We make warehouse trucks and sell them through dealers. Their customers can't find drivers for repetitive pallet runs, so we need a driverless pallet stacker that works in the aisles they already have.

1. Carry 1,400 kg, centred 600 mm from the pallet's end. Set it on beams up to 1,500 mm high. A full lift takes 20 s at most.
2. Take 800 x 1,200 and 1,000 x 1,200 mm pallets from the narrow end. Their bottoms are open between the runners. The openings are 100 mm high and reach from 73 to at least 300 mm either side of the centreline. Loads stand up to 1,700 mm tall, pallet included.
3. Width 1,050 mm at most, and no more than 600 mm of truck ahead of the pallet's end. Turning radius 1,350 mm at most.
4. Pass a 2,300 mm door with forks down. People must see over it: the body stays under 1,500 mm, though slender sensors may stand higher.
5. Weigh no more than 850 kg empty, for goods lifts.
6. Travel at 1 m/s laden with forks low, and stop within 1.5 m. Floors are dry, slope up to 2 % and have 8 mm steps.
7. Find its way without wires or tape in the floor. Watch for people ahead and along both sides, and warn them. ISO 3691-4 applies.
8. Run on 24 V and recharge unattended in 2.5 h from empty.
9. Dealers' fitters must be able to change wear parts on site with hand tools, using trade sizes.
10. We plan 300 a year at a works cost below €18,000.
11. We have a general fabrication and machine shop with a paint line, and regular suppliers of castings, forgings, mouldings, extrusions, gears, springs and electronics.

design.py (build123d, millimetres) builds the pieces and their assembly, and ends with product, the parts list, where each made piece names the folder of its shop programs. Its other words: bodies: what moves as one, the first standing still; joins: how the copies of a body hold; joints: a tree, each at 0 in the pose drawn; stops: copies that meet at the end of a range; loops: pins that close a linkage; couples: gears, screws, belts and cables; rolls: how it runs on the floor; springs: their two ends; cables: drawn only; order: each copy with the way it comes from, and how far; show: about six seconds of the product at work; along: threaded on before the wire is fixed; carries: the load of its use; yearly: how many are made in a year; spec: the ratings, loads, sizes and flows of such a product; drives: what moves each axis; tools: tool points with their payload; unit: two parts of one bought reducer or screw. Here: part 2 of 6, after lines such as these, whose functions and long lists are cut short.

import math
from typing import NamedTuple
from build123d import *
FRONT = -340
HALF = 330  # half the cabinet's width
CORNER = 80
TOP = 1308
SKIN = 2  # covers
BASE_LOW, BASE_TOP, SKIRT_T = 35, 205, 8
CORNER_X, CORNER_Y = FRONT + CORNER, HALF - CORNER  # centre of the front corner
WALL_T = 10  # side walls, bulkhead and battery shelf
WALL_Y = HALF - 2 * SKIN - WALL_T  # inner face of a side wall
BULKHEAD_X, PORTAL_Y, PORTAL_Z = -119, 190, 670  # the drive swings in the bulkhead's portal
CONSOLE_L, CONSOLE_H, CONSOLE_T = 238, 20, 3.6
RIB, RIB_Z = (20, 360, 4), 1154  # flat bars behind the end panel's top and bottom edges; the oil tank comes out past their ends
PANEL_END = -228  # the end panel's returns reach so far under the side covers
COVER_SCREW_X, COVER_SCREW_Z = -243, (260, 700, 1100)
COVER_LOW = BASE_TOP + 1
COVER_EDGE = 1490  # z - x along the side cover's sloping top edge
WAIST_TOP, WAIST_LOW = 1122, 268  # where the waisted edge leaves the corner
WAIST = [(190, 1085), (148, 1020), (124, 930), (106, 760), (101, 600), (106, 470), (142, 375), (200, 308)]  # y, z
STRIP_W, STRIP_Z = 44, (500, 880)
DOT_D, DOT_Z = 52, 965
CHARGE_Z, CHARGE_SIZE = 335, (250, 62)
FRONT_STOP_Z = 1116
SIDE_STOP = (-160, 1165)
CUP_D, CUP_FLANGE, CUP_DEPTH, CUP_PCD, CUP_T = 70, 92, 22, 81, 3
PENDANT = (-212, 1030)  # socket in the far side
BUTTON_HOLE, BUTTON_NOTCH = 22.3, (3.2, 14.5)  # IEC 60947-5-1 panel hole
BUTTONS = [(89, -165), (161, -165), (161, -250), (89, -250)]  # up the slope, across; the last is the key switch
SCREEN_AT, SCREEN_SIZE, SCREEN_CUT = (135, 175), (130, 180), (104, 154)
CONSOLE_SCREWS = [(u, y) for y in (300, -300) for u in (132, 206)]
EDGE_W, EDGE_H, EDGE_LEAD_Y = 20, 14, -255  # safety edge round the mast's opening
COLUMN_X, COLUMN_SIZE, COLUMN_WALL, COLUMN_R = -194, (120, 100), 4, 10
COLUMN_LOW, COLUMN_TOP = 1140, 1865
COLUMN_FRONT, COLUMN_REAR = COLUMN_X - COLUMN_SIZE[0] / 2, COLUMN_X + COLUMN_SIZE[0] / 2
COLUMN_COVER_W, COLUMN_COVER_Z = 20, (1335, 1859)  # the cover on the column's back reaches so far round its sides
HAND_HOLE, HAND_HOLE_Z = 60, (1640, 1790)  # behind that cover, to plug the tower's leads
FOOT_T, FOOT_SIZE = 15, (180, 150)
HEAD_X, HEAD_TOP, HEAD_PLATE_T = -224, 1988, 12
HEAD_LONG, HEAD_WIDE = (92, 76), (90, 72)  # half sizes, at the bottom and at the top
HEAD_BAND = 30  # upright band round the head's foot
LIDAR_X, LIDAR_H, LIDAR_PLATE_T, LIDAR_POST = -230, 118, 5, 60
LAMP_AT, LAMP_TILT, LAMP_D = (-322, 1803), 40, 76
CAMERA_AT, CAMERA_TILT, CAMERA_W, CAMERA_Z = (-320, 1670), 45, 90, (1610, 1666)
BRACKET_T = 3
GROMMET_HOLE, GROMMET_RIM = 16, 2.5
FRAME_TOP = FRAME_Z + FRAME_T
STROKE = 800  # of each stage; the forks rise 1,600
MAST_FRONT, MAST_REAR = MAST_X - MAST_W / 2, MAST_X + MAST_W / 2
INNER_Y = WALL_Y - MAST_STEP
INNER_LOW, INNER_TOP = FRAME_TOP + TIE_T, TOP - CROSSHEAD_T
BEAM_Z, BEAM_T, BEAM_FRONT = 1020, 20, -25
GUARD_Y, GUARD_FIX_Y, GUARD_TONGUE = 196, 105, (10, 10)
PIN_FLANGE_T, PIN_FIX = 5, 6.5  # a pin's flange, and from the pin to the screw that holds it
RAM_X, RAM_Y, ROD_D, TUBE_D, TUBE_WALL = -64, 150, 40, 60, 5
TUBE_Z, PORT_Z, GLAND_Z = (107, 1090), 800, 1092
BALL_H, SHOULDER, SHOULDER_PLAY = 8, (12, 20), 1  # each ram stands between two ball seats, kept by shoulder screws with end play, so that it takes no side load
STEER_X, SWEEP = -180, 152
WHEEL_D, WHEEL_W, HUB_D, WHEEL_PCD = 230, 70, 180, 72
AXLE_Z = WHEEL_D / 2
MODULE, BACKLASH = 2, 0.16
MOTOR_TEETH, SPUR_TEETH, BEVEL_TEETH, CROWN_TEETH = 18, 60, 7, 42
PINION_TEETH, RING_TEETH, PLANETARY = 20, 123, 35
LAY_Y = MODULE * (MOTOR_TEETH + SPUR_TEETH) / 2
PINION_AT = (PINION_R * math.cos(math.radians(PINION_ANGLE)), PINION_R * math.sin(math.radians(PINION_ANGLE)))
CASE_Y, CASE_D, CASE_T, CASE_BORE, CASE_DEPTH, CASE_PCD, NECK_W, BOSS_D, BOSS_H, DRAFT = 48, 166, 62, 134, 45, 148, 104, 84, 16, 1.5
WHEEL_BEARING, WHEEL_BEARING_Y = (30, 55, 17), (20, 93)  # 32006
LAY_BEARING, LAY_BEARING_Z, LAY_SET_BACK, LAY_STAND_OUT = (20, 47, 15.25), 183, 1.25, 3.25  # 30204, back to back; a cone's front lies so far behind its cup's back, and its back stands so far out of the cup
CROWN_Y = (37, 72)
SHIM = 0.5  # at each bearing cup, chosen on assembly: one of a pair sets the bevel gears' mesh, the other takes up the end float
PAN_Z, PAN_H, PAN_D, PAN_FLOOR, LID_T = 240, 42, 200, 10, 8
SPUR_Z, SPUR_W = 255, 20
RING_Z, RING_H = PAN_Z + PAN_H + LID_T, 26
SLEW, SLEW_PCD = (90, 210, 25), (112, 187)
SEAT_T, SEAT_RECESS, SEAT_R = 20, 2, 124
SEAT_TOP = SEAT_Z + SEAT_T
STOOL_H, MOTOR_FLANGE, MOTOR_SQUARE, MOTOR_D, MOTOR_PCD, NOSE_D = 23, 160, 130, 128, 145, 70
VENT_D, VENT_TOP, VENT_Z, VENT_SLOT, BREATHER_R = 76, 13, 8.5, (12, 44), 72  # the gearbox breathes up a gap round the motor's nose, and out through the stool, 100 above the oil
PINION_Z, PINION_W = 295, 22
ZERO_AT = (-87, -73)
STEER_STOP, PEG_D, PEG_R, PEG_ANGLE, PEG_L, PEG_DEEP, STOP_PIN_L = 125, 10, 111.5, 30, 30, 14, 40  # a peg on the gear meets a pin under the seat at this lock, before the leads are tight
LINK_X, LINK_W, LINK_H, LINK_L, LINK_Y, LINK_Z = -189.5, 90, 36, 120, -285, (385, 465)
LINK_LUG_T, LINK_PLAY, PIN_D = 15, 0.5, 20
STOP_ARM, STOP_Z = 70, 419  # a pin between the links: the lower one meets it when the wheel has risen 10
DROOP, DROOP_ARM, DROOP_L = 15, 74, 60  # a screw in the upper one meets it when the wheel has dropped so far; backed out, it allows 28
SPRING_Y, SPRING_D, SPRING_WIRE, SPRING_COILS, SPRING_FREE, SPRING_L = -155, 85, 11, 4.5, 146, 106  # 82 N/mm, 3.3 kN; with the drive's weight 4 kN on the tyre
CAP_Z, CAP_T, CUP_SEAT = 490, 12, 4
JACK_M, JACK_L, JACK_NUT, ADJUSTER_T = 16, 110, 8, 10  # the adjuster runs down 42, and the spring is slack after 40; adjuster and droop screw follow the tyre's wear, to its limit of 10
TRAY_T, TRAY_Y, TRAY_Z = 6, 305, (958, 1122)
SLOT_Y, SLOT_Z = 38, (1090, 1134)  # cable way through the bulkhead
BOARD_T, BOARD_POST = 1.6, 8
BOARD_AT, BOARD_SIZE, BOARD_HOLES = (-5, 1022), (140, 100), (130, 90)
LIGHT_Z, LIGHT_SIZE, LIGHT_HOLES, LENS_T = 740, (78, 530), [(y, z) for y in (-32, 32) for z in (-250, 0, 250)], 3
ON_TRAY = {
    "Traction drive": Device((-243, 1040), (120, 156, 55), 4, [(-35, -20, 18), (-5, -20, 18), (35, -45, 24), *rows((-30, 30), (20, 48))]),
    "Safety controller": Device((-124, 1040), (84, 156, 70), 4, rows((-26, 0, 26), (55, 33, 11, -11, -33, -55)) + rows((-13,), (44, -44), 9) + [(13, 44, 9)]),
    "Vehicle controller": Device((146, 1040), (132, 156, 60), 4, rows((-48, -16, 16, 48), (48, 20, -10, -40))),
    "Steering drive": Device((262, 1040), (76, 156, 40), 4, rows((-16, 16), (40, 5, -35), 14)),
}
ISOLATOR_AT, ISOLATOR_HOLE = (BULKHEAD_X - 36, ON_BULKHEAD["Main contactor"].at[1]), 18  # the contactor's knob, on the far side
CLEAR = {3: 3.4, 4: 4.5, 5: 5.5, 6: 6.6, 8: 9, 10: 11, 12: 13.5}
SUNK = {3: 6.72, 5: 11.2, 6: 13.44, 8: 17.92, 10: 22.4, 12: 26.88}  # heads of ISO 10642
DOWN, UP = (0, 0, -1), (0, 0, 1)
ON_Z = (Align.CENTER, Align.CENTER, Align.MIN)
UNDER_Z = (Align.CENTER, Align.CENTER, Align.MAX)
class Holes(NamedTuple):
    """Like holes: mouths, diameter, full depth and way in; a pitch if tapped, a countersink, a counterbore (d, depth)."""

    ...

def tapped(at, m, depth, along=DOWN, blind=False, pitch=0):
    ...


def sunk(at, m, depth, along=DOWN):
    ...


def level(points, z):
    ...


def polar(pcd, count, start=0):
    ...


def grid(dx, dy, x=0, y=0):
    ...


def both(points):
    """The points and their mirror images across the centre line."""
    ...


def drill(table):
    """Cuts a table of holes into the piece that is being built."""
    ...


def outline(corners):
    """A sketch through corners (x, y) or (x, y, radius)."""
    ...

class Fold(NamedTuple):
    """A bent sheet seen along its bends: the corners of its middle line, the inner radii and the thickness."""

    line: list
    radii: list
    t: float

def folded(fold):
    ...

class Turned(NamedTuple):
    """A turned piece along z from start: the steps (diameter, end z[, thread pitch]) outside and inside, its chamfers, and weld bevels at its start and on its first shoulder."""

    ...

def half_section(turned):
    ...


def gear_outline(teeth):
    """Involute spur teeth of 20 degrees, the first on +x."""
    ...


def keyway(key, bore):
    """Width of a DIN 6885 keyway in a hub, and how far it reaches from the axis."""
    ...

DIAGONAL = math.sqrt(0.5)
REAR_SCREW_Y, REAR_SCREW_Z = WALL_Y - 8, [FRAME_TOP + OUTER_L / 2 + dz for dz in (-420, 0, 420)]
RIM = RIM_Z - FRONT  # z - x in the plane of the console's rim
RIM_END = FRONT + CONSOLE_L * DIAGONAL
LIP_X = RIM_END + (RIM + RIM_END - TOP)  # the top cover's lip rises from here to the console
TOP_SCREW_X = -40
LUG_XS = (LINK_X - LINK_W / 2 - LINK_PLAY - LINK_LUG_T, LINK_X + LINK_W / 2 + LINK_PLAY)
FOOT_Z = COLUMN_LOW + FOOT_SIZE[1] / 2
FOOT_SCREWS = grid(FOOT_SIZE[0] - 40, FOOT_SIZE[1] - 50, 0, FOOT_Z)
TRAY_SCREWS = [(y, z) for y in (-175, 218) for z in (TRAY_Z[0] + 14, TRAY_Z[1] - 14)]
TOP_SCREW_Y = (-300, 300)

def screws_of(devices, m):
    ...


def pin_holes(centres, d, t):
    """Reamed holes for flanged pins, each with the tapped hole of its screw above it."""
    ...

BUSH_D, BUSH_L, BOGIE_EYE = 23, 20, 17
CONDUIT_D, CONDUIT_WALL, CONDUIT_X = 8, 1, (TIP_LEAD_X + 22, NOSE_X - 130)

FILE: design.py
def make_fork_conduit():
    """It carries the tip sensor's cable past the leg, in the corner of deck and side."""
    with BuildPart() as conduit:
        with BuildSketch():
            Circle(CONDUIT_D / 2)
            Circle(CONDUIT_D / 2 - CONDUIT_WALL, mode=Mode.SUBTRACT)
        extrude(amount=CONDUIT_X[1] - CONDUIT_X[0])
    return conduit.part


# ================================================================ single-acting rams
TUBE_L, TUBE_BORE = TUBE_Z[1] - TUBE_Z[0], TUBE_D - 2 * TUBE_WALL
RAM_TUBE_HOLES = [Holes([(0, TUBE_D / 2, PORT_Z - TUBE_Z[0])], 22, TUBE_WALL + 4, (0, -1, 0))]


def make_ram_tube():
    with BuildPart() as tube:
        with BuildSketch():
            Circle(TUBE_D / 2)
            Circle(TUBE_BORE / 2, mode=Mode.SUBTRACT)
        extrude(amount=TUBE_L)
        drill(RAM_TUBE_HOLES)
    return tube.part


FOOT_H = TUBE_Z[0] - FRAME_TOP - BALL_H
FOOT_BEVEL = 4  # the tube stands on the land inside this bevel, which is filled with weld; the spigot backs the root
RAM_FOOT = Turned(0, [(TUBE_D, FOOT_H), (TUBE_BORE - 0.3, FOOT_H + 10)], edge=1, shoulder_bevel=FOOT_BEVEL)
RAM_FOOT_HOLES = [tapped([(0, 0, 0)], 10, 20, UP, True)]


def make_ram_foot():
    with BuildPart() as foot:
        revolve(half_section(RAM_FOOT), Axis.Z)
        drill(RAM_FOOT_HOLES)
    return foot.part


PORT_L = 16
RAM_PORT = Turned(-4, [(21.9, 0), (26, PORT_L)])
RAM_PORT_HOLES = [tapped([(0, 0, PORT_L)], 14, PORT_L + 4, pitch=1.5)]  # port M14 x 1.5


def make_ram_port():
    with BuildPart() as port:
        revolve(half_section(RAM_PORT), Axis.Z)
        drill(RAM_PORT_HOLES)
    return port.part


GLAND_THREAD, GLAND_NOSE, GLAND_SEAT = 58, 53, 56  # GLAND_SEAT: from the gland's nose to its head
RAM_COLLAR = Turned(-12, [(72, GLAND_SEAT)], [(TUBE_D + 0.3, -2), (GLAND_NOSE, 26), (GLAND_THREAD + 0.6, 31), (GLAND_THREAD, GLAND_SEAT, 1.5)], 1)
RAM_COLLAR_HOLES = [tapped([(0, 36, 3)], 8, 11, (0, -1, 0), pitch=1)]  # bleeds the ram at its highest point, under the O-ring


def make_ram_collar():
    with BuildPart() as collar:
        revolve(half_section(RAM_COLLAR), Axis.Z)
        drill(RAM_COLLAR_HOLES)
    return collar.part


ROD_SEAL_Z, WIPER_Z, GLAND_RING_Z, GLAND_L = 74, 87, 12, 94
WEAR_RING, WEAR_RING_Z, GLAND_BORE = (43.1, 9.7), (18, 58), ROD_D + 0.5  # ISO 10766 grooves; the rod touches only the two rings, the seal and the wiper
RAM_GLAND = Turned(0, [(TUBE_BORE - 0.5, 7), (GLAND_NOSE - 0.06, GLAND_RING_Z), (GLAND_NOSE - 4, GLAND_RING_Z + 3.4), (GLAND_NOSE - 0.06, 33), (GLAND_THREAD, GLAND_SEAT - 4, 1.5), (GLAND_THREAD - 2.4, GLAND_SEAT), (72, GLAND_L)],
                   [*(step for z in WEAR_RING_Z for step in ((GLAND_BORE, z), (WEAR_RING[0], z + WEAR_RING[1]))), (GLAND_BORE, ROD_SEAL_Z), (50, ROD_SEAL_Z + 8), (GLAND_BORE, WIPER_Z), (50, GLAND_L)], 1)
RAM_GLAND_HOLES = [Holes(level(polar(61, 2), GLAND_L), 5, 6, blind=True)]  # for a pin spanner


def make_ram_gland():
    with BuildPart() as gland:
        revolve(half_section(RAM_GLAND), Axis.Z)
        drill(RAM_GLAND_HOLES)
    return gland.part


ROD_Z = GLAND_Z - STROKE
ROD_L = INNER_TOP - BALL_H - ROD_Z
ROD_LEAD_L, ROD_LEAD_ANGLE = 6, 15  # ISO 5597 lead-in for the seals
ROD_LEAD_D = ROD_D - 2 * ROD_LEAD_L * math.tan(math.radians(ROD_LEAD_ANGLE))
RAM_ROD_HOLES = [tapped([(0, 0, ROD_L)], 10, 20, DOWN, True), tapped([(0, 0, 0)], 12, 24, UP, True)]


def make_ram_rod():
    with BuildPart() as rod:
        with BuildSketch(Plane.XZ):
            Polygon((0, 0), (ROD_D / 2, 0), (ROD_D / 2, ROD_L - ROD_LEAD_L), (ROD_LEAD_D / 2, ROD_L), (0, ROD_L), align=None)
        revolve(axis=Axis.Z)
        drill(RAM_ROD_HOLES)
    return rod.part


STOP_RING_H = 20
STOP_RING = Turned(0, [(TUBE_BORE - 3, STOP_RING_H)], [(CLEAR[12], STOP_RING_H)], 1)  # the oil passes round it


def make_stop_ring():
    with BuildPart() as ring:
        revolve(half_section(STOP_RING), Axis.Z)
    return ring.part


# ================================================================ drive suspension
STEER_SCREWS = grid(64, 64, *PINION_AT)
SEAT_PILOT = 50
PEG_AT = polar(2 * PEG_R, 1, PEG_ANGLE)[0]
STOP_PINS = [polar(2 * PEG_R, 1, PEG_ANGLE + s * (STEER_STOP + 2 * math.degrees(math.asin(PEG_D / 2 / PEG_R))))[0] for s in (1, -1)]
SEAT_HOLES = [
    tapped(level(polar(SLEW_PCD[1], 12, 15), SEAT_RECESS), 8, SEAT_T - SEAT_RECESS, UP),
    tapped(level(STEER_SCREWS, 0), 6, SEAT_T, UP),
    tapped([(*ZERO_AT, 0)], 8, SEAT_T, UP, pitch=1),
    Holes(level(STOP_PINS, 0), PEG_D, SEAT_T, UP),
    Holes(level([(114, 0), (-114, 0), (-10, -172)], 0), CLEAR[6], SEAT_T, UP),  # hold it on the mill
]
LINK_END = LINK_Y + LINK_L


def make_drive_seat():
    with BuildPart() as seat:
        with BuildSketch() as flat:
            Circle(SEAT_R)
            add(outline([(LUG_XS[0] - STEER_X - 6, -60), (LUG_XS[0] - STEER_X - 6, LINK_END - 22, 8), (LUG_XS[1] - STEER_X + 21, LINK_END - 22, 8), (LUG_XS[1] - STEER_X + 21, -60)]))
            with Locations(PINION_AT):
                RectangleRounded(88, 88, 12)
            fillet(flat.vertices().filter_by(lambda v: v.Y > 1 and abs(math.hypot(v.X, v.Y) - SEAT_R) < 0.01), 8)
            Circle(MOTOR_FLANGE / 2 + 3, mode=Mode.SUBTRACT)
            with Locations(PINION_AT):
                Circle(SEAT_PILOT / 2, mode=Mode.SUBTRACT)
        extrude(amount=SEAT_T)
        Cylinder(SLEW[1] / 2, SEAT_RECESS, align=ON_Z, mode=Mode.SUBTRACT)  # centres the slewing bearing
        drill(SEAT_HOLES)
    return seat.part


SEAT_LUG_HOLES = pin_holes([(LINK_END, z) for z in LINK_Z], PIN_D, LINK_LUG_T)


def make_seat_lug():
    with BuildPart() as lug:
        extrude(outline([(LINK_END - 22, SEAT_TOP), (-96, SEAT_TOP), (-96, SEAT_TOP + 15), (-120, CAP_Z), (LINK_END - 22, CAP_Z)]), LINK_LUG_T)
        drill(SEAT_LUG_HOLES)
    return lug.part


SPRING_CAP_HOLES = [tapped([(0, 0, 0)], JACK_M, CAP_T, UP)]


def make_spring_cap():
    with BuildPart() as cap:
        with BuildSketch():
            RectangleRounded(LUG_XS[1] + LINK_LUG_T - LUG_XS[0] + 12, 66, 6)
        extrude(amount=CAP_T)
        drill(SPRING_CAP_HOLES)
    return cap.part


LINK_HOLES = [Holes([(0, 0, LINK_W), (LINK_L, 0, LINK_W)], BUSH_D, LINK_W, ream=True), tapped([(DROOP_ARM, LINK_H / 2, LINK_W / 2)], JACK_M, LINK_H, (0, -1, 0))]
LINK_DROOP = round(math.degrees(math.asin(DROOP / LINK_L)), 1)
LINK_BUMP = round(math.degrees(math.atan2(STOP_Z - LINK_Z[0], STOP_ARM) - math.asin((LINK_H + PIN_D) / 2 / math.hypot(STOP_Z - LINK_Z[0], STOP_ARM))), 1)
DROOP_TIP = (LINK_Z[1] - STOP_Z) * math.cos(math.radians(LINK_DROOP)) - STOP_ARM * DROOP / LINK_L - PIN_D / 2  # under the middle of the link


def make_link():
    with BuildPart() as link:
        with BuildSketch():
            with Locations((LINK_L / 2, 0)):
                Rectangle(LINK_L + LINK_H, LINK_H)
        extrude(amount=LINK_W)
        drill(LINK_HOLES)
    return link.part


LINK_PIN = Turned(-PIN_FLANGE_T, [(43, 0), (PIN_D - 0.04, LUG_XS[1] + LINK_LUG_T - LUG_XS[0])], edge=1)
LINK_PIN_HOLES = [Holes([(0, PIN_D / 2 + PIN_FIX, -PIN_FLANGE_T)], CLEAR[5], PIN_FLANGE_T, UP)]


def make_link_pin():
    with BuildPart() as pin:
        revolve(half_section(LINK_PIN), Axis.Z)
        drill(LINK_PIN_HOLES)
    return pin.part


SPRING_SEAT = Turned(0, [(SPRING_D + 2, CUP_SEAT), (SPRING_D - 2 * SPRING_WIRE - 2, 30)], edge=1)
SPRING_SEAT_HOLES = [tapped([(0, 0, 0)], 8, 30, UP)]


def make_spring_seat():
    with BuildPart() as seat:
        revolve(half_section(SPRING_SEAT), Axis.Z)
        drill(SPRING_SEAT_HOLES)
    return seat.part


SPRING_ADJUSTER = Turned(-ADJUSTER_T, [(SPRING_D + 2, 0), (SPRING_SEAT.outside[1][0], 22)], edge=1)
SPRING_ADJUSTER_HOLES = [
    tapped([(0, 0, -ADJUSTER_T)], JACK_M, ADJUSTER_T + 22, UP),
    *(Holes([(r * x, r * y, -ADJUSTER_T / 2)], 6, 10, (-x, -y, 0), blind=True) for r in [SPRING_D / 2 + 1] for x, y in polar(2, 6)),  # for a hook spanner
]


def make_spring_adjuster():
    with BuildPart() as adjuster:
        revolve(half_section(SPRING_ADJUSTER), Axis.Z)
        drill(SPRING_ADJUSTER_HOLES)
    return adjuster.part


def make_drive_spring():
    with BuildPart() as spring:
        Cylinder(SPRING_D / 2, SPRING_L, align=ON_Z)
        Cylinder(SPRING_D / 2 - SPRING_WIRE, SPRING_L, align=ON_Z, mode=Mode.SUBTRACT)
    return spring.part


# ================================================================ steering and traction gearing
PAN_SCREWS, PAN_DOWELS = [(s * x, y) for s in (1, -1) for x, y in ((70, -6), (84, 28))], [(80, 62), (-80, 62)]
LID_SCREWS = [(72, 98), (-72, 98), (0, -40)]
NECK_SCREWS, NECK_DOWELS, NECK_DOWEL_D = grid(76, 34, 0, LAY_Y), [(38, LAY_Y), (-38, LAY_Y)], 6
NECK_SLOT = (NECK_DOWEL_D + 2, NECK_DOWEL_D + 0.02)  # the first dowel places the pan; the second only clocks it, in a slot that points at the first
RING_FACE = (4, RING_H - 2)
RING_TIP = MODULE * (RING_TEETH + 2)
STEERING_GEAR = Turned(0, [(220, RING_FACE[0]), (RING_TIP, RING_FACE[1]), (134, RING_H), (SLEW[0] - 0.02, RING_H + 6)], [(VENT_D, RING_H + 6)])
STEERING_GEAR_HOLES = [
    Holes(level(polar(SLEW_PCD[0], 6, 30), 0), CLEAR[8], RING_H, UP, cbore=(14, 9)),
    tapped(level(PAN_SCREWS, 0), 8, 17, UP, True),
    Holes(level(PAN_DOWELS, 0), 8, 14, UP, blind=True, ream=True),
    Holes([(*ZERO_AT, RING_FACE[1])], 10, 4, blind=True),  # the zero switch sees this hole
    Holes([(*PEG_AT, RING_FACE[1])], PEG_D, PEG_DEEP, blind=True),
]


def make_steering_gear():
    with BuildPart() as gear:
        revolve(half_section(STEERING_GEAR), Axis.Z)
        drill(STEERING_GEAR_HOLES)
        extrude(gear_outline(RING_TEETH), RING_H + 6, mode=Mode.INTERSECT)
    return gear.part


def cut_keyway(key, bore, length):
    width, reach = keyway(key, bore)
    Box(reach, width, length, align=(Align.MIN, Align.CENTER, Align.MIN), mode=Mode.SUBTRACT)


STEERING_PINION = Turned(0, [(MODULE * (PINION_TEETH + 2), PINION_W)], [(20, PINION_W)])


def make_steering_pinion():
    with BuildPart() as pinion:
        revolve(half_section(STEERING_PINION), Axis.Z)
        cut_keyway(6, 20, PINION_W)
        extrude(gear_outline(PINION_TEETH), PINION_W, mode=Mode.INTERSECT)
    return pinion.part


MOTOR_PINION = Turned(0, [(MODULE * (MOTOR_TEETH + 2), PINION_W)], [(16, PINION_W)])


def make_motor_pinion():
    with BuildPart() as pinion:
        revolve(half_section(MOTOR_PINION), Axis.Z)
        cut_keyway(5, 16, PINION_W)
        extrude(gear_outline(MOTOR_TEETH), PINION_W, mode=Mode.INTERSECT)
    return pinion.part


LAY_END = PAN_Z - SHIM + LAY_STAND_OUT  # the back of the upper cone
SPUR_HUB = SPUR_Z - LAY_END
SPUR_WHEEL = Turned(0, [(31, SPUR_HUB), (MODULE * (SPUR_TEETH + 2), SPUR_HUB + SPUR_W)], [(LAY_BEARING[0], SPUR_HUB + SPUR_W)])


def make_spur_wheel():
    with BuildPart() as wheel:
        revolve(half_section(SPUR_WHEEL), Axis.Z)
        cut_keyway(6, LAY_BEARING[0], SPUR_HUB + SPUR_W)
        extrude(gear_outline(SPUR_TEETH), SPUR_HUB + SPUR_W, mode=Mode.INTERSECT)
    return wheel.part


MOTOR_STOOL = Turned(-5, [(SLEW[0] - 0.02, 0), (134, 2), (MOTOR_FLANGE, STOOL_H)], [(VENT_D, VENT_TOP), (NOSE_D, STOOL_H)])
MOTOR_STOOL_HOLES = [Holes(level(polar(SLEW_PCD[0], 6), STOOL_H), CLEAR[8], STOOL_H, cbore=(14, 9)), tapped(level(polar(MOTOR_PCD, 4, 45), STOOL_H), 6, STOOL_H - 2)]
VENT_MOUTH = (0, -MOTOR_FLANGE / 2, VENT_Z)
STOOL_VENT_HOLES = [
    tapped([(0, -BREATHER_R, STOOL_H)], 8, 11, DOWN, True, 1),
    tapped([VENT_MOUTH], 5, 8, (0, 1, 0), True),  # a plug closes the cross drilling
    Holes([VENT_MOUTH], 4, (MOTOR_FLANGE - VENT_D) / 2 + 1, (0, 1, 0)),
]


def make_motor_stool():
    with BuildPart() as stool:
        revolve(half_section(MOTOR_STOOL), Axis.Z)
        drill(MOTOR_STOOL_HOLES + STOOL_VENT_HOLES)
    return stool.part


PAN_ROOMS = [((0, LAY_Y), MODULE * (SPUR_TEETH + 2) + 4), ((0, 0), MODULE * (MOTOR_TEETH + 2) + 8)]
LAY_WAY = 43
# Both stages and all four bearings run in one bath of 85W-90, filled to the level plug; the spur wheel dips into it.
LEVEL_AT = (PAN_D / 2, CASE_Y - 2, SPUR_Z - PAN_Z + 9)
PAN_OIL_HOLES = [tapped([LEVEL_AT], 12, 13, (-1, 0, 0), True, 1.5), Holes([LEVEL_AT], 8, 52, (-1, 0, 0))]
GEAR_PAN_HOLES = [
    Holes(level(PAN_SCREWS, PAN_H), CLEAR[8], PAN_H),
    Holes(level(PAN_DOWELS, PAN_H), 8, 12, blind=True, ream=True),
    tapped(level(LID_SCREWS, PAN_H), 5, 12, blind=True),
    sunk(level(NECK_SCREWS, PAN_FLOOR), 10, PAN_FLOOR),
    Holes(level(NECK_DOWELS[:1], PAN_FLOOR), NECK_DOWEL_D, PAN_FLOOR, ream=True),
]


def make_gear_pan():
    with BuildPart() as pan:
        with Locations((0, CASE_Y)):
            Cylinder(PAN_D / 2, PAN_H, align=ON_Z)
        chamfer(pan.edges().filter_by(GeomType.CIRCLE), 0.5)
        for centre, d in PAN_ROOMS:
            with Locations((*centre, PAN_FLOOR)):
                Cylinder(d / 2, PAN_H, align=ON_Z, mode=Mode.SUBTRACT)
        with Locations((0, LAY_Y)):
            Hole(LAY_WAY / 2)
        with BuildSketch():
            with Locations(NECK_DOWELS[1]):
                SlotOverall(*NECK_SLOT)
        extrude(amount=PAN_FLOOR, mode=Mode.SUBTRACT)
        drill(GEAR_PAN_HOLES + PAN_OIL_HOLES)
    return pan.part


PAN_LID_HOLES = [Holes(level(PAN_SCREWS, LID_T), CLEAR[8], LID_T), Holes(level(PAN_DOWELS, LID_T), 8.2, LID_T), sunk(level(LID_SCREWS, LID_T), 5, LID_T)]


def make_pan_lid():
    with BuildPart() as lid:
        with BuildSketch():
            with Locations((0, CASE_Y)):
                Circle(PAN_D / 2)
            Circle(MODULE * (MOTOR_TEETH + 2) / 2 + 2, mode=Mode.SUBTRACT)
            with Locations((0, VENT_SLOT[1] / 2)):
                SlotOverall(VENT_SLOT[1], VENT_SLOT[0], rotation=90, mode=Mode.SUBTRACT)  # air rises here, and oil runs back
        extrude(amount=LID_T)
        drill(PAN_LID_HOLES)
    return lid.part


# The gear case lies with its open face on z = 0 and its neck toward +y.
NECK_H, LAY_DEEP = PAN_Z - AXLE_Z, LAY_Y - CASE_Y
CASE_SEAT = WHEEL_BEARING_Y[1] + WHEEL_BEARING[2] + SHIM - CASE_Y
CASE_STEPS = [(CASE_BORE, CASE_DEPTH), (WHEEL_BEARING[1], CASE_SEAT), (46, CASE_SEAT + 10)]  # diameter, depth
NECK_STEPS = [(LAY_BEARING[1], PAN_Z - LAY_BEARING_Z - LAY_STAND_OUT + SHIM), (LAY_WAY, NECK_H - 62)]
DRAIN_AT = (0, -55)
CASE_FACE_HOLES = [tapped(level(polar(CASE_PCD, 6), 0), 6, 15, blind=True)]
CASE_NECK_HOLES = [
    tapped([(x, NECK_H, CASE_Y - y) for x, y in NECK_SCREWS], 10, 23, (0, -1, 0), True),
    Holes([(x, NECK_H, CASE_Y - y) for x, y in NECK_DOWELS], NECK_DOWEL_D, 12, (0, -1, 0), blind=True, ream=True),
]
CASE_PLUG_HOLES = [tapped([(*DRAIN_AT, -CASE_T)], 12, CASE_T - CASE_DEPTH, UP, pitch=1.5)]


def case_casting(stock=0):
    """The gear case as cast, with so much machining stock on its open face and its neck."""
    lean = math.tan(math.radians(DRAFT))
    with BuildPart() as case:
        with BuildSketch(Plane.XY.offset(stock)) as flat:
            Circle(CASE_D / 2 + stock * lean)
            Rectangle(NECK_W + 2 * stock * lean, NECK_H + 2 + stock / 2, align=(Align.CENTER, Align.MIN))
            fillet(flat.vertices().filter_by(lambda v: 0 < v.Y < CASE_D / 2), 20 - stock * lean)
        extrude(amount=-CASE_T - stock, taper=DRAFT)
        fillet(case.edges().group_by(Axis.Z)[0].filter_by(lambda e: e.center().Y < NECK_H), 4)
        with Locations((0, 0, -CASE_T)):
            Cone(BOSS_D / 2 - 4, BOSS_D / 2, BOSS_H, align=UNDER_Z)
        fillet(case.edges().filter_by(GeomType.CIRCLE).filter_by(lambda e: BOSS_D / 2 - 5 < e.radius < BOSS_D / 2 + 1), 3)
    return case.part


def make_gear_case():
    with BuildPart() as case:
        add(case_casting())
        split(bisect_by=Plane.XZ.offset(-NECK_H))
        for d, depth in CASE_STEPS:
            Cylinder(d / 2, depth, align=UNDER_Z, mode=Mode.SUBTRACT)
        Cone(CASE_BORE / 2, CASE_BORE / 2 + 1, 1, align=UNDER_Z, mode=Mode.SUBTRACT)  # lead-in for the O-ring
        with Locations(Plane((0, NECK_H, -LAY_DEEP), z_dir=(0, -1, 0))):
            for d, depth in NECK_STEPS:
                Cylinder(d / 2, depth, align=ON_Z, mode=Mode.SUBTRACT)
        drill(CASE_FACE_HOLES + CASE_NECK_HOLES + CASE_PLUG_HOLES)
    return case.part


# The carrier, the wheel shaft and the wheel are measured along the axle from the middle of the tyre.
CARRIER_RING_Y, SEAL_Y = CASE_Y + 2.5, 15.5
BEARING_CARRIER = Turned(6, [(76, CASE_Y - 10), (CASE_D, CASE_Y), (CASE_BORE - 0.12, CARRIER_RING_Y), (CASE_BORE - 4, CARRIER_RING_Y + 3.4), (CASE_BORE - 0.12, CASE_Y + 9)],
                         [(52, SEAL_Y), (47, WHEEL_BEARING_Y[0] - SHIM), (WHEEL_BEARING[1], CASE_Y + 9)])
BEARING_CARRIER_HOLES = [Holes(level(polar(CASE_PCD, 6), CASE_Y - 10), CLEAR[6], 10, UP, cbore=(11, 5))]


def make_bearing_carrier():
    with BuildPart() as carrier:
        revolve(half_section(BEARING_CARRIER), Axis.Z)
        drill(BEARING_CARRIER_HOLES)
    return carrier.part


WEB = (-24, -10)
SHAFT_END = WHEEL_BEARING_Y[1] + WHEEL_BEARING[2]
WHEEL_SHAFT = Turned(WEB[0] + 2, [(39.85, WEB[1]), (96, 4), (35, WHEEL_BEARING_Y[0]), (WHEEL_BEARING[0], SHAFT_END - 3), (22.6, SHAFT_END), (25, SHAFT_END + 8.5, 1.5)])
WHEEL_SHAFT_HOLES = [tapped(level(polar(WHEEL_PCD, 5), WEB[1]), 10, 14, UP)]
WHEEL_KEY, WHEEL_KEY_Y = (8, 7, 32), sum(CROWN_Y) / 2


def cut_key_seat(key, shaft, at):
    """A DIN 6885 key seat on the +x side of a shaft along z."""
    width, height, length = key
    with BuildSketch(Plane((shaft / 2 - {5: 3, 6: 3.5, 8: 4}[width], 0, at), x_dir=(0, 0, 1), z_dir=(1, 0, 0))) as seat:
        SlotOverall(length, width)
    extrude(seat.sketch, height, mode=Mode.SUBTRACT)


def make_wheel_shaft():
    with BuildPart() as shaft:
        revolve(half_section(WHEEL_SHAFT), Axis.Z)
        cut_key_seat(WHEEL_KEY, WHEEL_BEARING[0], WHEEL_KEY_Y)
        drill(WHEEL_SHAFT_HOLES)
    return shaft.part


CROWN_SPACER = Turned(0, [(38, WHEEL_BEARING_Y[1] - CROWN_Y[1])], [(WHEEL_BEARING[0] + 0.2, WHEEL_BEARING_Y[1] - CROWN_Y[1])])


def make_crown_spacer():
    with BuildPart() as spacer:
        revolve(half_section(CROWN_SPACER), Axis.Z)
    return spacer.part


CUP_GAP = LAY_END - LAY_BEARING_Z - 2 * LAY_BEARING[2]
LAY_GAP = CUP_GAP + 2 * LAY_SET_BACK  # the two spacers are matched on assembly, for a light preload
LAY_SPACER = Turned(0, [(26, LAY_GAP)], [(LAY_BEARING[0] + 0.2, LAY_GAP)])
CUP_SPACER = Turned(0, [(LAY_BEARING[1] - 0.15, CUP_GAP)], [(39, CUP_GAP)])


def make_cup_spacer():
    with BuildPart() as spacer:
        revolve(half_section(CUP_SPACER), Axis.Z)
    return spacer.part


def make_lay_spacer():
    with BuildPart() as spacer:
        revolve(half_section(LAY_SPACER), Axis.Z)
    return spacer.part


# ================================================================ covers
def round_corner(low, high):
    """What stays of a cover in the far front corner: from low(angle) to high(angle), the angle running from the front to the side."""
    ribs = []
    for angle in range(0, 91, 10):
        way = Vector(-math.cos(math.radians(angle)), math.sin(math.radians(angle)))
        near, far = (Vector(CORNER_X, CORNER_Y) + way * (CORNER + dr) for dr in (-12, 8))
        ribs.append(Wire.make_polygon([near + (0, 0, low(angle)), far + (0, 0, low(angle)), far + (0, 0, high(angle)), near + (0, 0, high(angle))]))
    return Solid.make_loft(ribs)


def cover_blank(fold):
    with BuildPart() as blank:
        extrude(folded(fold), TOP)
    return blank.part


def cup_holes(centre, along):
    across = Vector(*UP).cross(Vector(*along))
    return Holes([tuple(Vector(*centre) + across * u + Vector(0, 0, v)) for u, v in polar(CUP_PCD, 3, 270)], CLEAR[3], SKIN, along)


def side_cover_fold(s):
    y = s * (HALF - SKIN / 2)
    return Fold([(FRONT + SKIN / 2, s * 90), (FRONT + SKIN / 2, y), (-SKIN / 2, y), (-SKIN / 2, s * (WALL_Y - 36))], [CORNER - SKIN, SKIN], SKIN)


def side_cover_holes(s):
    return [cup_holes((SIDE_STOP[0], s * HALF, SIDE_STOP[1]), (0, -s, 0))]


def side_cover():
    """The far blue cover without the holes in which the two differ."""
    blank, corner_top = cover_blank(side_cover_fold(1)), COVER_EDGE + CORNER_X
    with BuildPart() as cover:
        add(blank & round_corner(lambda a: COVER_LOW + (WAIST_LOW - COVER_LOW) * (1 - a / 90) ** 2, lambda a: WAIST_TOP + (corner_top - WAIST_TOP) * (0.55 * a / 90 + 0.45 * (a / 90) ** 2)))
        with BuildSketch(Plane.YZ.offset(FRONT)):
            with BuildLine():
                Spline((CORNER_Y, WAIST_TOP), *WAIST, (CORNER_Y, WAIST_LOW))
                Line((CORNER_Y, WAIST_LOW), (CORNER_Y, WAIST_TOP))
            make_face()
        extrude(amount=SKIN)
        side = outline([(CORNER_X, COVER_LOW), (10, COVER_LOW), (10, TOP), (TOP - COVER_EDGE, TOP, 30), (CORNER_X, corner_top)])
        add(blank & extrude(Plane.XZ * side, -HALF - 5, mode=Mode.PRIVATE))
        drill([Holes([(COVER_SCREW_X, HALF, z) for z in COVER_SCREW_Z], 6, SKIN, (0, -1, 0)), Holes([(0, REAR_SCREW_Y, z) for z in REAR_SCREW_Z], 6, SKIN, (-1, 0, 0)),
               Holes([(SIDE_STOP[0], HALF, SIDE_STOP[1])], CUP_D + 0.5, SKIN, (0, -1, 0))])
    return cover.part


def make_far_cover():  # the mirror image of the near one but for two more holes
    with BuildPart() as cover:
        add(side_cover())
        drill(side_cover_holes(1) + [Holes([(x, HALF, z)], d, SKIN, (0, -1, 0)) for (x, z), d in ((PENDANT, 20.3), (ISOLATOR_AT, ISOLATOR_HOLE))])
    return cover.part


def make_near_cover():
    with BuildPart() as cover:
        add(mirror(side_cover(), Plane.XZ, mode=Mode.PRIVATE))
        drill(side_cover_holes(-1))
    return cover.part


PANEL_X, PANEL_Y = FRONT + SKIN, HALF - SKIN  # outer faces of the end panel
END_PANEL = Fold(both([(PANEL_END, PANEL_Y - SKIN / 2), (PANEL_X + SKIN / 2, PANEL_Y - SKIN / 2)]), [CORNER - 2 * SKIN] * 2, SKIN)
CHARGE_SCREWS = grid(CHARGE_SIZE[0] - 18, CHARGE_SIZE[1] - 18, 0, CHARGE_Z)
END_PANEL_HOLES = [
    cup_holes((PANEL_X, 0, FRONT_STOP_Z), (1, 0, 0)),
    Holes([(PANEL_X, y, z) for y, z in CHARGE_SCREWS], CLEAR[4], SKIN, (1, 0, 0)),
    Holes([(PANEL_X, y, LIGHT_Z + z) for y, z in LIGHT_HOLES], 3, SKIN, (1, 0, 0)),
]


def make_end_panel():
    blank, top = cover_blank(END_PANEL), lambda x: RIM + x - 0.5
    with BuildPart() as panel:
        add(blank & round_corner(lambda a: BASE_TOP, lambda a: top(CORNER_X - (CORNER - SKIN) * math.cos(math.radians(a)))))
        extrude(Plane.XZ.offset(-PANEL_Y) * outline([(CORNER_X, BASE_TOP), (PANEL_END, BASE_TOP), (PANEL_END, top(PANEL_END)), (CORNER_X, top(CORNER_X))]), SKIN)
        drill([Holes([(COVER_SCREW_X, PANEL_Y, z) for z in COVER_SCREW_Z], 6, SKIN, (0, -1, 0))])
        mirror(about=Plane.XZ)
        with BuildSketch(Plane.YZ.offset(PANEL_X)):
            with Locations((0, BASE_TOP)):
                Rectangle(2 * CORNER_Y, top(PANEL_X) - BASE_TOP, align=(Align.CENTER, Align.MIN))
            with Locations((0, sum(STRIP_Z) / 2)):
                SlotOverall(STRIP_Z[1] - STRIP_Z[0], STRIP_W, rotation=90, mode=Mode.SUBTRACT)
            with Locations((0, DOT_Z)):
                Circle(DOT_D / 2, mode=Mode.SUBTRACT)
            with Locations((0, FRONT_STOP_Z)):
                Circle(CUP_D / 2 + 0.25, mode=Mode.SUBTRACT)
            with Locations((0, CHARGE_Z)):
                RectangleRounded(96, 36, 6, mode=Mode.SUBTRACT)
        extrude(amount=SKIN)
        drill(END_PANEL_HOLES)
    return panel.part


def make_panel_rib():
    with BuildPart() as rib:
        Box(*RIB, align=(Align.MIN, Align.CENTER, Align.MIN))
    return rib.part


# The top cover's own axes: x as on the truck, y upward, z across.
TOP_COVER = Fold([(RIM_END + 0.5, RIM + RIM_END - 1.7), (LIP_X - 0.2, TOP - SKIN / 2), (-2 * SKIN, TOP - SKIN / 2)], [SKIN], SKIN)


OPENING_X, OPENING_Y = MAST_FRONT - 6, INNER_Y + 3
EDGE_LEAD = (OPENING_X - EDGE_W + 5.5, EDGE_LEAD_Y)

def make_top_cover():
    with BuildPart() as cover:
        extrude(folded(TOP_COVER), HALF - SKIN - 0.5, both=True)
        with BuildSketch(Plane.XZ.offset(-TOP - 60)):
            with Locations((OPENING_X, 0)):
                RectangleRounded(300, 2 * OPENING_Y, 5, align=(Align.MIN, Align.CENTER))  # the inner mast rises here
            with Locations((COLUMN_REAR + 1.5, 0)):
                RectangleRounded(200, COLUMN_SIZE[1] + 3, 8, align=(Align.MAX, Align.CENTER))
            with Locations(*[(BULKHEAD_X + WALL_T / 2, y) for y in TOP_SCREW_Y], *both([(TOP_SCREW_X, WALL_Y + WALL_T / 2)])):
                Circle(CLEAR[5] / 2)
            with Locations((EDGE_LEAD[0], -EDGE_LEAD[1])):
                Circle(4)  # the safety edge's lead
        extrude(amount=80, mode=Mode.SUBTRACT)
    return cover.part


DRIVE_GUARD = Fold(both([(BULKHEAD_X + WALL_T + 1, GUARD_Y - SKIN / 2), (BEAM_FRONT + SKIN / 2, GUARD_Y - SKIN / 2)]), [SKIN] * 2, SKIN)


def make_drive_guard():
    """Closes the bulkhead's portal round the rams, and comes out under the raised mast. Its two tongues sit in holes of the base frame."""
    w, long = GUARD_TONGUE
    with BuildPart() as guard:
        extrude(Pos(0, 0, FRAME_TOP) * folded(DRIVE_GUARD), PORTAL_Z + WALL_T - FRAME_TOP, dir=UP)
        with Locations(*[(BEAM_FRONT + SKIN / 2, s * GUARD_FIX_Y, FRAME_TOP) for s in (1, -1)]):
            Box(SKIN, w, long, align=UNDER_Z)
        drill([Holes([(BEAM_FRONT, s * GUARD_FIX_Y, PORTAL_Z + WALL_T / 2) for s in (1, -1)], CLEAR[5], SKIN, (1, 0, 0))])
    return guard.part


# The console lies with its rim on z = 0; x runs up the slope.
CONSOLE_NOTCH = (COLUMN_FRONT - 1 - FRONT) / DIAGONAL + CONSOLE_H - CONSOLE_T
CONSOLE_LEAN = (1.05, 0.45, 0.2)  # of the front, side and rear walls
CONSOLE_EDGE = 8
SEAM_W, SEAM_DEEP, SEAM_X, SEAM_Y, SEAM_R = 3, 0.8, (36, 222), 310, 90  # the line inside the rim
SCREEN_SCREWS = grid(SCREEN_SIZE[0] - 13, SCREEN_SIZE[1] - 13, *SCREEN_AT)
CONSOLE_HOLES = [Holes(level(at, CONSOLE_H), d, CONSOLE_T) for at, d in ((BUTTONS, BUTTON_HOLE), (CONSOLE_SCREWS, 6), (SCREEN_SCREWS, CLEAR[4]))]


def console_plan(z, wall):
    front, side, rear = (lean * z + wall * math.hypot(1, lean) for lean in CONSOLE_LEAN)
    long, wide = CORNER / DIAGONAL - wall, CORNER - wall
    x, y, end, r = front + long, HALF - side - wide, CONSOLE_L - rear, 18 - wall
    with BuildSketch(Plane.XY.offset(z)) as plan:
        with BuildLine():
            EllipticalCenterArc((x, y), long, wide, 90, arc_size=90)
            Line((front, y), (front, -y))
            EllipticalCenterArc((x, -y), long, wide, 180, arc_size=90)
            FilletPolyline((x, -y - wide), (end, -y - wide), (end, y + wide), (x, y + wide), radius=r)
        make_face()
    return plan.sketch


def console_body(wall=0, low=0):
    """The console's outside, or with a wall the tool that it is drawn over."""
    with BuildPart() as body:
        loft([console_plan(low, wall), console_plan(CONSOLE_H - wall, wall)], ruled=True)
        fillet(body.edges().group_by(Axis.Z)[-1], CONSOLE_EDGE - wall)
    return body.part


def console_seam():
    with BuildLine() as seam:
        FilletPolyline(*both([(SEAM_X[1], SEAM_Y), (SEAM_X[0], SEAM_Y)]), radius=SEAM_R)
    return seam.wire()


def make_console():
    with BuildPart() as console:
        add(console_body())
        add(console_body(CONSOLE_T, -5), mode=Mode.SUBTRACT)
        with BuildSketch():
            with Locations((CONSOLE_NOTCH, 0)):
                RectangleRounded(200, COLUMN_SIZE[1] + 3, 6, align=(Align.MIN, Align.CENTER))
            with Locations(SCREEN_AT):
                RectangleRounded(*SCREEN_CUT, 6)
            with Locations(*BUTTONS):
                RectangleRounded(*BUTTON_NOTCH, 1.5, align=(Align.CENTER, Align.MIN))  # stops a button turning
        extrude(amount=CONSOLE_H, mode=Mode.SUBTRACT)
        with BuildSketch(Plane.XY.offset(CONSOLE_H)):
            make_face(console_seam().offset_2d(SEAM_W / 2).edges())
        extrude(amount=-SEAM_DEEP, mode=Mode.SUBTRACT)
        drill(CONSOLE_HOLES)
    return console.part


STOP_CUP = Turned(-CUP_DEPTH - 2, [(CUP_D, 0), (CUP_FLANGE, CUP_T)], [(BUTTON_HOLE, -CUP_DEPTH + 1), (CUP_D - 8, CUP_T)])
STOP_CUP_HOLES = [Holes(level(polar(CUP_PCD, 3, 270), CUP_T), CLEAR[3], CUP_T)]


def make_stop_cup():
    with BuildPart() as cup:
        revolve(half_section(STOP_CUP), Axis.Z)
        drill(STOP_CUP_HOLES)
    return cup.part


def make_light_lens():
    with BuildPart() as lens:
        with BuildSketch():
            RectangleRounded(*LIGHT_SIZE, 6)
            with Locations(*LIGHT_HOLES):
                Circle(2, mode=Mode.SUBTRACT)
        extrude(amount=LENS_T)
    return lens.part


def make_light_board():
    with BuildPart() as board:
        with BuildSketch():
            Rectangle(*LIGHT_SIZE)
            with Locations(*LIGHT_HOLES):
                Circle(1.6, mode=Mode.SUBTRACT)
        extrude(amount=BOARD_T)
    return board.part


def make_output_board():
    with BuildPart() as board:
        with BuildSketch():
            Rectangle(*BOARD_SIZE)
            with Locations(*grid(*BOARD_HOLES)):
                Circle(1.6, mode=Mode.SUBTRACT)
        extrude(amount=BOARD_T)
    return board.part


TRAY_HOLES = [
    tapped(level(screws_of(ON_TRAY, 4), 0), 4, TRAY_T, UP),
    tapped(level(grid(*BOARD_HOLES, *BOARD_AT), 0), 3, TRAY_T, UP),
    sunk(level(TRAY_SCREWS, 0), 5, TRAY_T, UP),
]


def make_electrics_tray():
    with BuildPart() as tray:
        with BuildSketch():
            with Locations((0, sum(TRAY_Z) / 2)):
                RectangleRounded(2 * TRAY_Y, TRAY_Z[1] - TRAY_Z[0], 6)
            with Locations((0, TRAY_Z[1])):
                RectangleRounded(2 * SLOT_Y, 2 * (TRAY_Z[1] - SLOT_Z[0]), 10, mode=Mode.SUBTRACT)
        extrude(amount=TRAY_T)
        drill(TRAY_HOLES)
    return tray.part


# ================================================================ sensor tower
CAMERA_MID, LAMP_LEAD_Z = sum(CAMERA_Z) / 2, 1832
CAMERA_SCREWS = [(y, CAMERA_MID) for y in (-26, 26)]
COLUMN_COVER_SCREWS = [(y, sum(COLUMN_COVER_Z) / 2 + dz) for y in (-30, 30) for dz in (-240, -40, 240)]
COLUMN_HOLES = [
    tapped([(-COLUMN_SIZE[0] / 2, y, z - COLUMN_LOW) for y, z in CAMERA_SCREWS], 4, COLUMN_WALL, (1, 0, 0)),
    Holes([(-COLUMN_SIZE[0] / 2, 0, z - COLUMN_LOW) for z in (CAMERA_MID, LAMP_LEAD_Z)], GROMMET_HOLE, COLUMN_WALL, (1, 0, 0)),
    tapped([(COLUMN_SIZE[0] / 2, y, z - COLUMN_LOW) for y, z in COLUMN_COVER_SCREWS], 3, COLUMN_WALL, (-1, 0, 0)),
]
HAND_HOLES = Holes([(COLUMN_SIZE[0] / 2, 0, z - COLUMN_LOW) for z in HAND_HOLE_Z], HAND_HOLE, COLUMN_WALL, (-1, 0, 0))


def make_column():
    with BuildPart() as column:
        with BuildSketch():
            RectangleRounded(*COLUMN_SIZE, COLUMN_R)
            RectangleRounded(*(size - 2 * COLUMN_WALL for size in COLUMN_SIZE), COLUMN_R - COLUMN_WALL, mode=Mode.SUBTRACT)
        extrude(amount=COLUMN_TOP - COLUMN_LOW)
        drill([*COLUMN_HOLES, HAND_HOLES])
    return column.part


COLUMN_COVER = Fold(both([(SKIN - COLUMN_COVER_W, COLUMN_SIZE[1] / 2 + SKIN / 2 + 0.3), (SKIN / 2, COLUMN_SIZE[1] / 2 + SKIN / 2 + 0.3)]), [COLUMN_R] * 2, SKIN)
COLUMN_COVER_HOLES = [sunk([(SKIN, y, z - COLUMN_COVER_Z[0]) for y, z in COLUMN_COVER_SCREWS], 3, SKIN, (-1, 0, 0))]


def make_column_cover():
    with BuildPart() as cover:
        extrude(folded(COLUMN_COVER), COLUMN_COVER_Z[1] - COLUMN_COVER_Z[0], dir=UP)
        drill(COLUMN_COVER_HOLES)
    return cover.part


COLUMN_FOOT_HOLES = [Holes(level(FOOT_SCREWS, FOOT_T), CLEAR[10], FOOT_T)]


def make_column_foot():
    with BuildPart() as foot:
        with BuildSketch():
            with Locations((0, FOOT_Z)):
                RectangleRounded(*FOOT_SIZE, 10)
        extrude(amount=FOOT_T)
        drill(COLUMN_FOOT_HOLES)
    return foot.part


HEAD_H, HEAD_SIDE = HEAD_TOP - COLUMN_TOP, HEAD_WIDE[0] - SKIN
LIDAR_POSTS, LIDAR_SCREWS = grid(116, 116, LIDAR_X), grid(64, 64, LIDAR_X)
LAMP_SCREWS, RADIO_SCREWS = [(-298, y) for y in (-20, 20)], [(-255, y) for y in (-38, 38)]
HOOD_SCREW_X, HEAD_WAY = (HEAD_X - 40, HEAD_X + 40), (-175, 0)
HEAD_PLATE_HOLES = [
    tapped(level(LIDAR_POSTS + LAMP_SCREWS, HEAD_PLATE_T), 5, HEAD_PLATE_T),
    tapped(level(RADIO_SCREWS, HEAD_PLATE_T), 4, HEAD_PLATE_T),
    *(tapped([(x, s * HEAD_SIDE, HEAD_PLATE_T / 2 + 1) for x in HOOD_SCREW_X], 4, 10, (0, -s, 0), True) for s in (1, -1)),
]


def make_head_plate():
    with BuildPart() as plate:
        with BuildSketch():
            with Locations((HEAD_X, 0)):
                RectangleRounded(2 * HEAD_LONG[0] - 3, 2 * HEAD_SIDE, 2)
            with Locations(HEAD_WAY):
                Circle(25, mode=Mode.SUBTRACT)
        extrude(amount=HEAD_PLATE_T)
        drill(HEAD_PLATE_HOLES)
    return plate.part


# The head hood's own axes: x across, y upward, z along the truck.
HOOD_SIDE = [(HEAD_WIDE[0] - SKIN / 2, 0), (HEAD_WIDE[0] - SKIN / 2, HEAD_BAND), (HEAD_WIDE[1] - SKIN / 2, HEAD_H - SKIN / 2)]
HEAD_HOOD = Fold(HOOD_SIDE + [(-x, y) for x, y in HOOD_SIDE[::-1]], [4] * 4, SKIN)
HEAD_LEAN = math.atan2(HEAD_LONG[0] - HEAD_LONG[1], HEAD_H)


def make_head_hood():
    with BuildPart() as hood:
        extrude(folded(HEAD_HOOD), HEAD_LONG[0], both=True)
        side = outline([(-HEAD_LONG[0], 0), (HEAD_LONG[0], 0), (HEAD_LONG[1], HEAD_H - 8), (HEAD_LONG[1], HEAD_H + 1), (-HEAD_LONG[1], HEAD_H + 1), (-HEAD_LONG[1], HEAD_H - 8)])
        extrude(Plane.ZY * side, HEAD_WIDE[0] + 1, both=True, mode=Mode.INTERSECT)
        with BuildSketch(Plane.ZY):
            with Locations(*[(x, HEAD_H - 34) for x in (2, 18, 34)]):
                SlotOverall(28, 6, rotation=60)  # vents
            with Locations(*[(x - HEAD_X, HEAD_PLATE_T / 2 + 1) for x in HOOD_SCREW_X]):
                Circle(CLEAR[4] / 2)
        extrude(amount=HEAD_WIDE[0] + 1, both=True, mode=Mode.SUBTRACT)
        drill([Holes([(0, HEAD_H, LIDAR_X - HEAD_X)], 84, SKIN, (0, -1, 0))])
    return hood.part


def make_head_end():
    top, band = (HEAD_H - SKIN - HEAD_PLATE_T - 0.6) / math.cos(HEAD_LEAN), HEAD_BAND - HEAD_PLATE_T
    low, high = HEAD_SIDE - 0.1, HEAD_WIDE[1] - SKIN
    with BuildPart() as end:
        with BuildSketch():
            add(outline([(-low, 0), (low, 0), (low, band - 1), (high, top, 5), (-high, top, 5), (-low, band - 1)]))
            with Locations((0, top / 2)):
                RectangleRounded(96, 62, 10, mode=Mode.SUBTRACT)
        extrude(amount=SKIN)
    return end.part


LIDAR_WAY = (LIDAR_X + 39, 0)


def make_lidar_plate():
    with BuildPart() as plate:
        with BuildSketch():
            with Locations((LIDAR_X, 0)):
                RectangleRounded(134, 134, 9)
            with Locations(*LIDAR_POSTS, *LIDAR_SCREWS):
                Circle(CLEAR[5] / 2, mode=Mode.SUBTRACT)
            with Locations(LIDAR_WAY):
                Circle(14, mode=Mode.SUBTRACT)
        extrude(amount=LIDAR_PLATE_T)
    return plate.part


def stirrup(width, reach):
    """A U of that inner width, its back on x = 0 and its legs toward +x."""
    y = width / 2 + BRACKET_T / 2
    return Fold(both([(reach, y), (BRACKET_T / 2, y)]), [BRACKET_T] * 2, BRACKET_T)


# The lamp's bracket hangs under the head: x downward, z along the truck from its screws.
LAMP_W = LAMP_D + 8
LAMP_PIVOT = (COLUMN_TOP - LAMP_AT[1], LAMP_AT[0] - LAMP_SCREWS[0][0])
LAMP_BRACKET = stirrup(LAMP_W, LAMP_PIVOT[0] + 20)


def make_lamp_bracket():
    x, z = LAMP_PIVOT
    with BuildPart() as bracket:
        extrude(folded(LAMP_BRACKET), 60, both=True)
        with BuildSketch(Plane.XZ):
            add(outline([(-1, -15), (18, -15), (x + 4, z - 19, 11), (x + 17, z + 7, 11), (18, 15), (-1, 15)]))
            with Locations(LAMP_PIVOT):
                Circle(CLEAR[5] / 2, mode=Mode.SUBTRACT)
        extrude(amount=LAMP_W, both=True, mode=Mode.INTERSECT)
        drill([Holes([(0, y, 0) for _, y in LAMP_SCREWS], CLEAR[5], BRACKET_T, (1, 0, 0))])
    return bracket.part


# The camera's bracket stands out from the column: x forward, z upward from its screws.
CAMERA_PIVOT = (COLUMN_FRONT - CAMERA_AT[0], CAMERA_AT[1] - CAMERA_MID)
CAMERA_BRACKET = stirrup(CAMERA_W, CAMERA_PIVOT[0] + 30)


def make_camera_bracket():
    (x, z), h = CAMERA_PIVOT, (CAMERA_Z[1] - CAMERA_Z[0]) / 2
    with BuildPart() as bracket:
        extrude(folded(CAMERA_BRACKET), 70, both=True)
        with BuildSketch(Plane.XZ):
            add(outline([(-1, -h), (x + 18, -h, 8), (x + 18, z + 14, 12), (x - 10, z + 14, 8), (x - 28, h, 8), (-1, h)]))
            with Locations(CAMERA_PIVOT):
                Circle(CLEAR[5] / 2, mode=Mode.SUBTRACT)
            with Locations((x / 2 + 14, -8)):
                SlotOverall(48, 8, mode=Mode.SUBTRACT)
        extrude(amount=CAMERA_W, both=True, mode=Mode.INTERSECT)
        drill([Holes([(0, y, 0) for y, _ in CAMERA_SCREWS], CLEAR[4], BRACKET_T, (1, 0, 0)), Holes([(0, 0, 0)], GROMMET_HOLE + 2 * GROMMET_RIM + 1, BRACKET_T, (1, 0, 0))])
    return bracket.part


# ================================================================ standard parts
def rod(d, z0, z1, at=(0, 0), mode=Mode.ADD):
    with Locations((*at, z0)):
        Cylinder(d / 2, z1 - z0, align=ON_Z, mode=mode)


def bore(d, z0, z1, at=(0, 0)):
    rod(d, z0, z1, at, Mode.SUBTRACT)


def block(w, h, z0, z1, at=(0, 0), r=0, mode=Mode.ADD):
    x, y = at
    extrude(Pos(x, y, z0) * outline([(u * w / 2, v * h / 2, *([r] if r else [])) for u, v in ((-1, -1), (1, -1), (1, 1), (-1, 1))]), z1 - z0, mode=mode)


def hexagon(flats, z0, z1, mode=Mode.ADD):
    extrude(Pos(0, 0, z0) * outline(polar(flats / math.cos(math.pi / 6), 6)), z1 - z0, mode=mode)


def spun(*corners):
    with BuildPart() as part:
        revolve(Plane.XZ * outline(list(corners)), Axis.Z)
    return part.part


def ring(inner, outer, z0, z1):
    return spun((inner / 2, z0), (outer / 2, z0), (outer / 2, z1), (inner / 2, z1))


KEY_FLATS = {3: 2.5, 4: 3, 5: 4, 6: 5, 8: 6, 10: 8, 12: 10}


def shank(m, length):
    return [(0, -length), (m / 2 - 0.5, -length), (m / 2, 0.5 - length)]


def make_cap_screw(m, length):  # ISO 4762
    head = {3: 5.5, 4: 7, 5: 8.5, 6: 10, 8: 13, 10: 16, 12: 18}[m] / 2
    with BuildPart() as screw:
        add(spun(*shank(m, length), (m / 2, 0), (head, 0), (head, 0.9 * m), (head - 0.1 * m, m), (0, m)))
        hexagon(KEY_FLATS[m], 0.45 * m, m, Mode.SUBTRACT)
    return screw.part


def make_button_screw(m, length):  # ISO 7380
    with BuildPart() as screw:
        add(spun(*shank(m, length), (m / 2, 0), (0.95 * m, 0), (0.95 * m, 0.1 * m), (0.7 * m, 0.4 * m, 0.6 * m), (0.38 * m, 0.55 * m), (0, 0.55 * m)))
        hexagon(0.6 * m, 0.15 * m, m, Mode.SUBTRACT)
    return screw.part


def make_sunk_screw(m, length):  # ISO 10642
    with BuildPart() as screw:
        add(spun(*shank(m, length), (m / 2, (m - SUNK[m]) / 2), (SUNK[m] / 2, 0), (0, 0)))
        hexagon(0.62 * m, -0.44 * m, 0, Mode.SUBTRACT)
    return screw.part


def make_set_screw(m, length):  # ISO 4026
    with BuildPart() as screw:
        add(spun((0, -length), (m / 2 - 0.8, -length), (m / 2, 0.8 - length), (m / 2, 0), (0, 0)))
        hexagon(m / 2, -0.6 * m, 0, Mode.SUBTRACT)
    return screw.part


def make_shoulder_screw(d, length):  # ISO 7379, with an M10 thread
    with BuildPart() as screw:
        add(spun(*shank(10, length + 16), (5, -length), (d / 2, -length), (d / 2, 0), (9, 0), (9, 8), (8, 9), (0, 9)))
        hexagon(6, 4, 9, Mode.SUBTRACT)
    return screw.part


BALL_R, BALL_SEAT_T, BALL_SEAT_MOUTH = 17, 5, 20  # DIN 6319, size 12
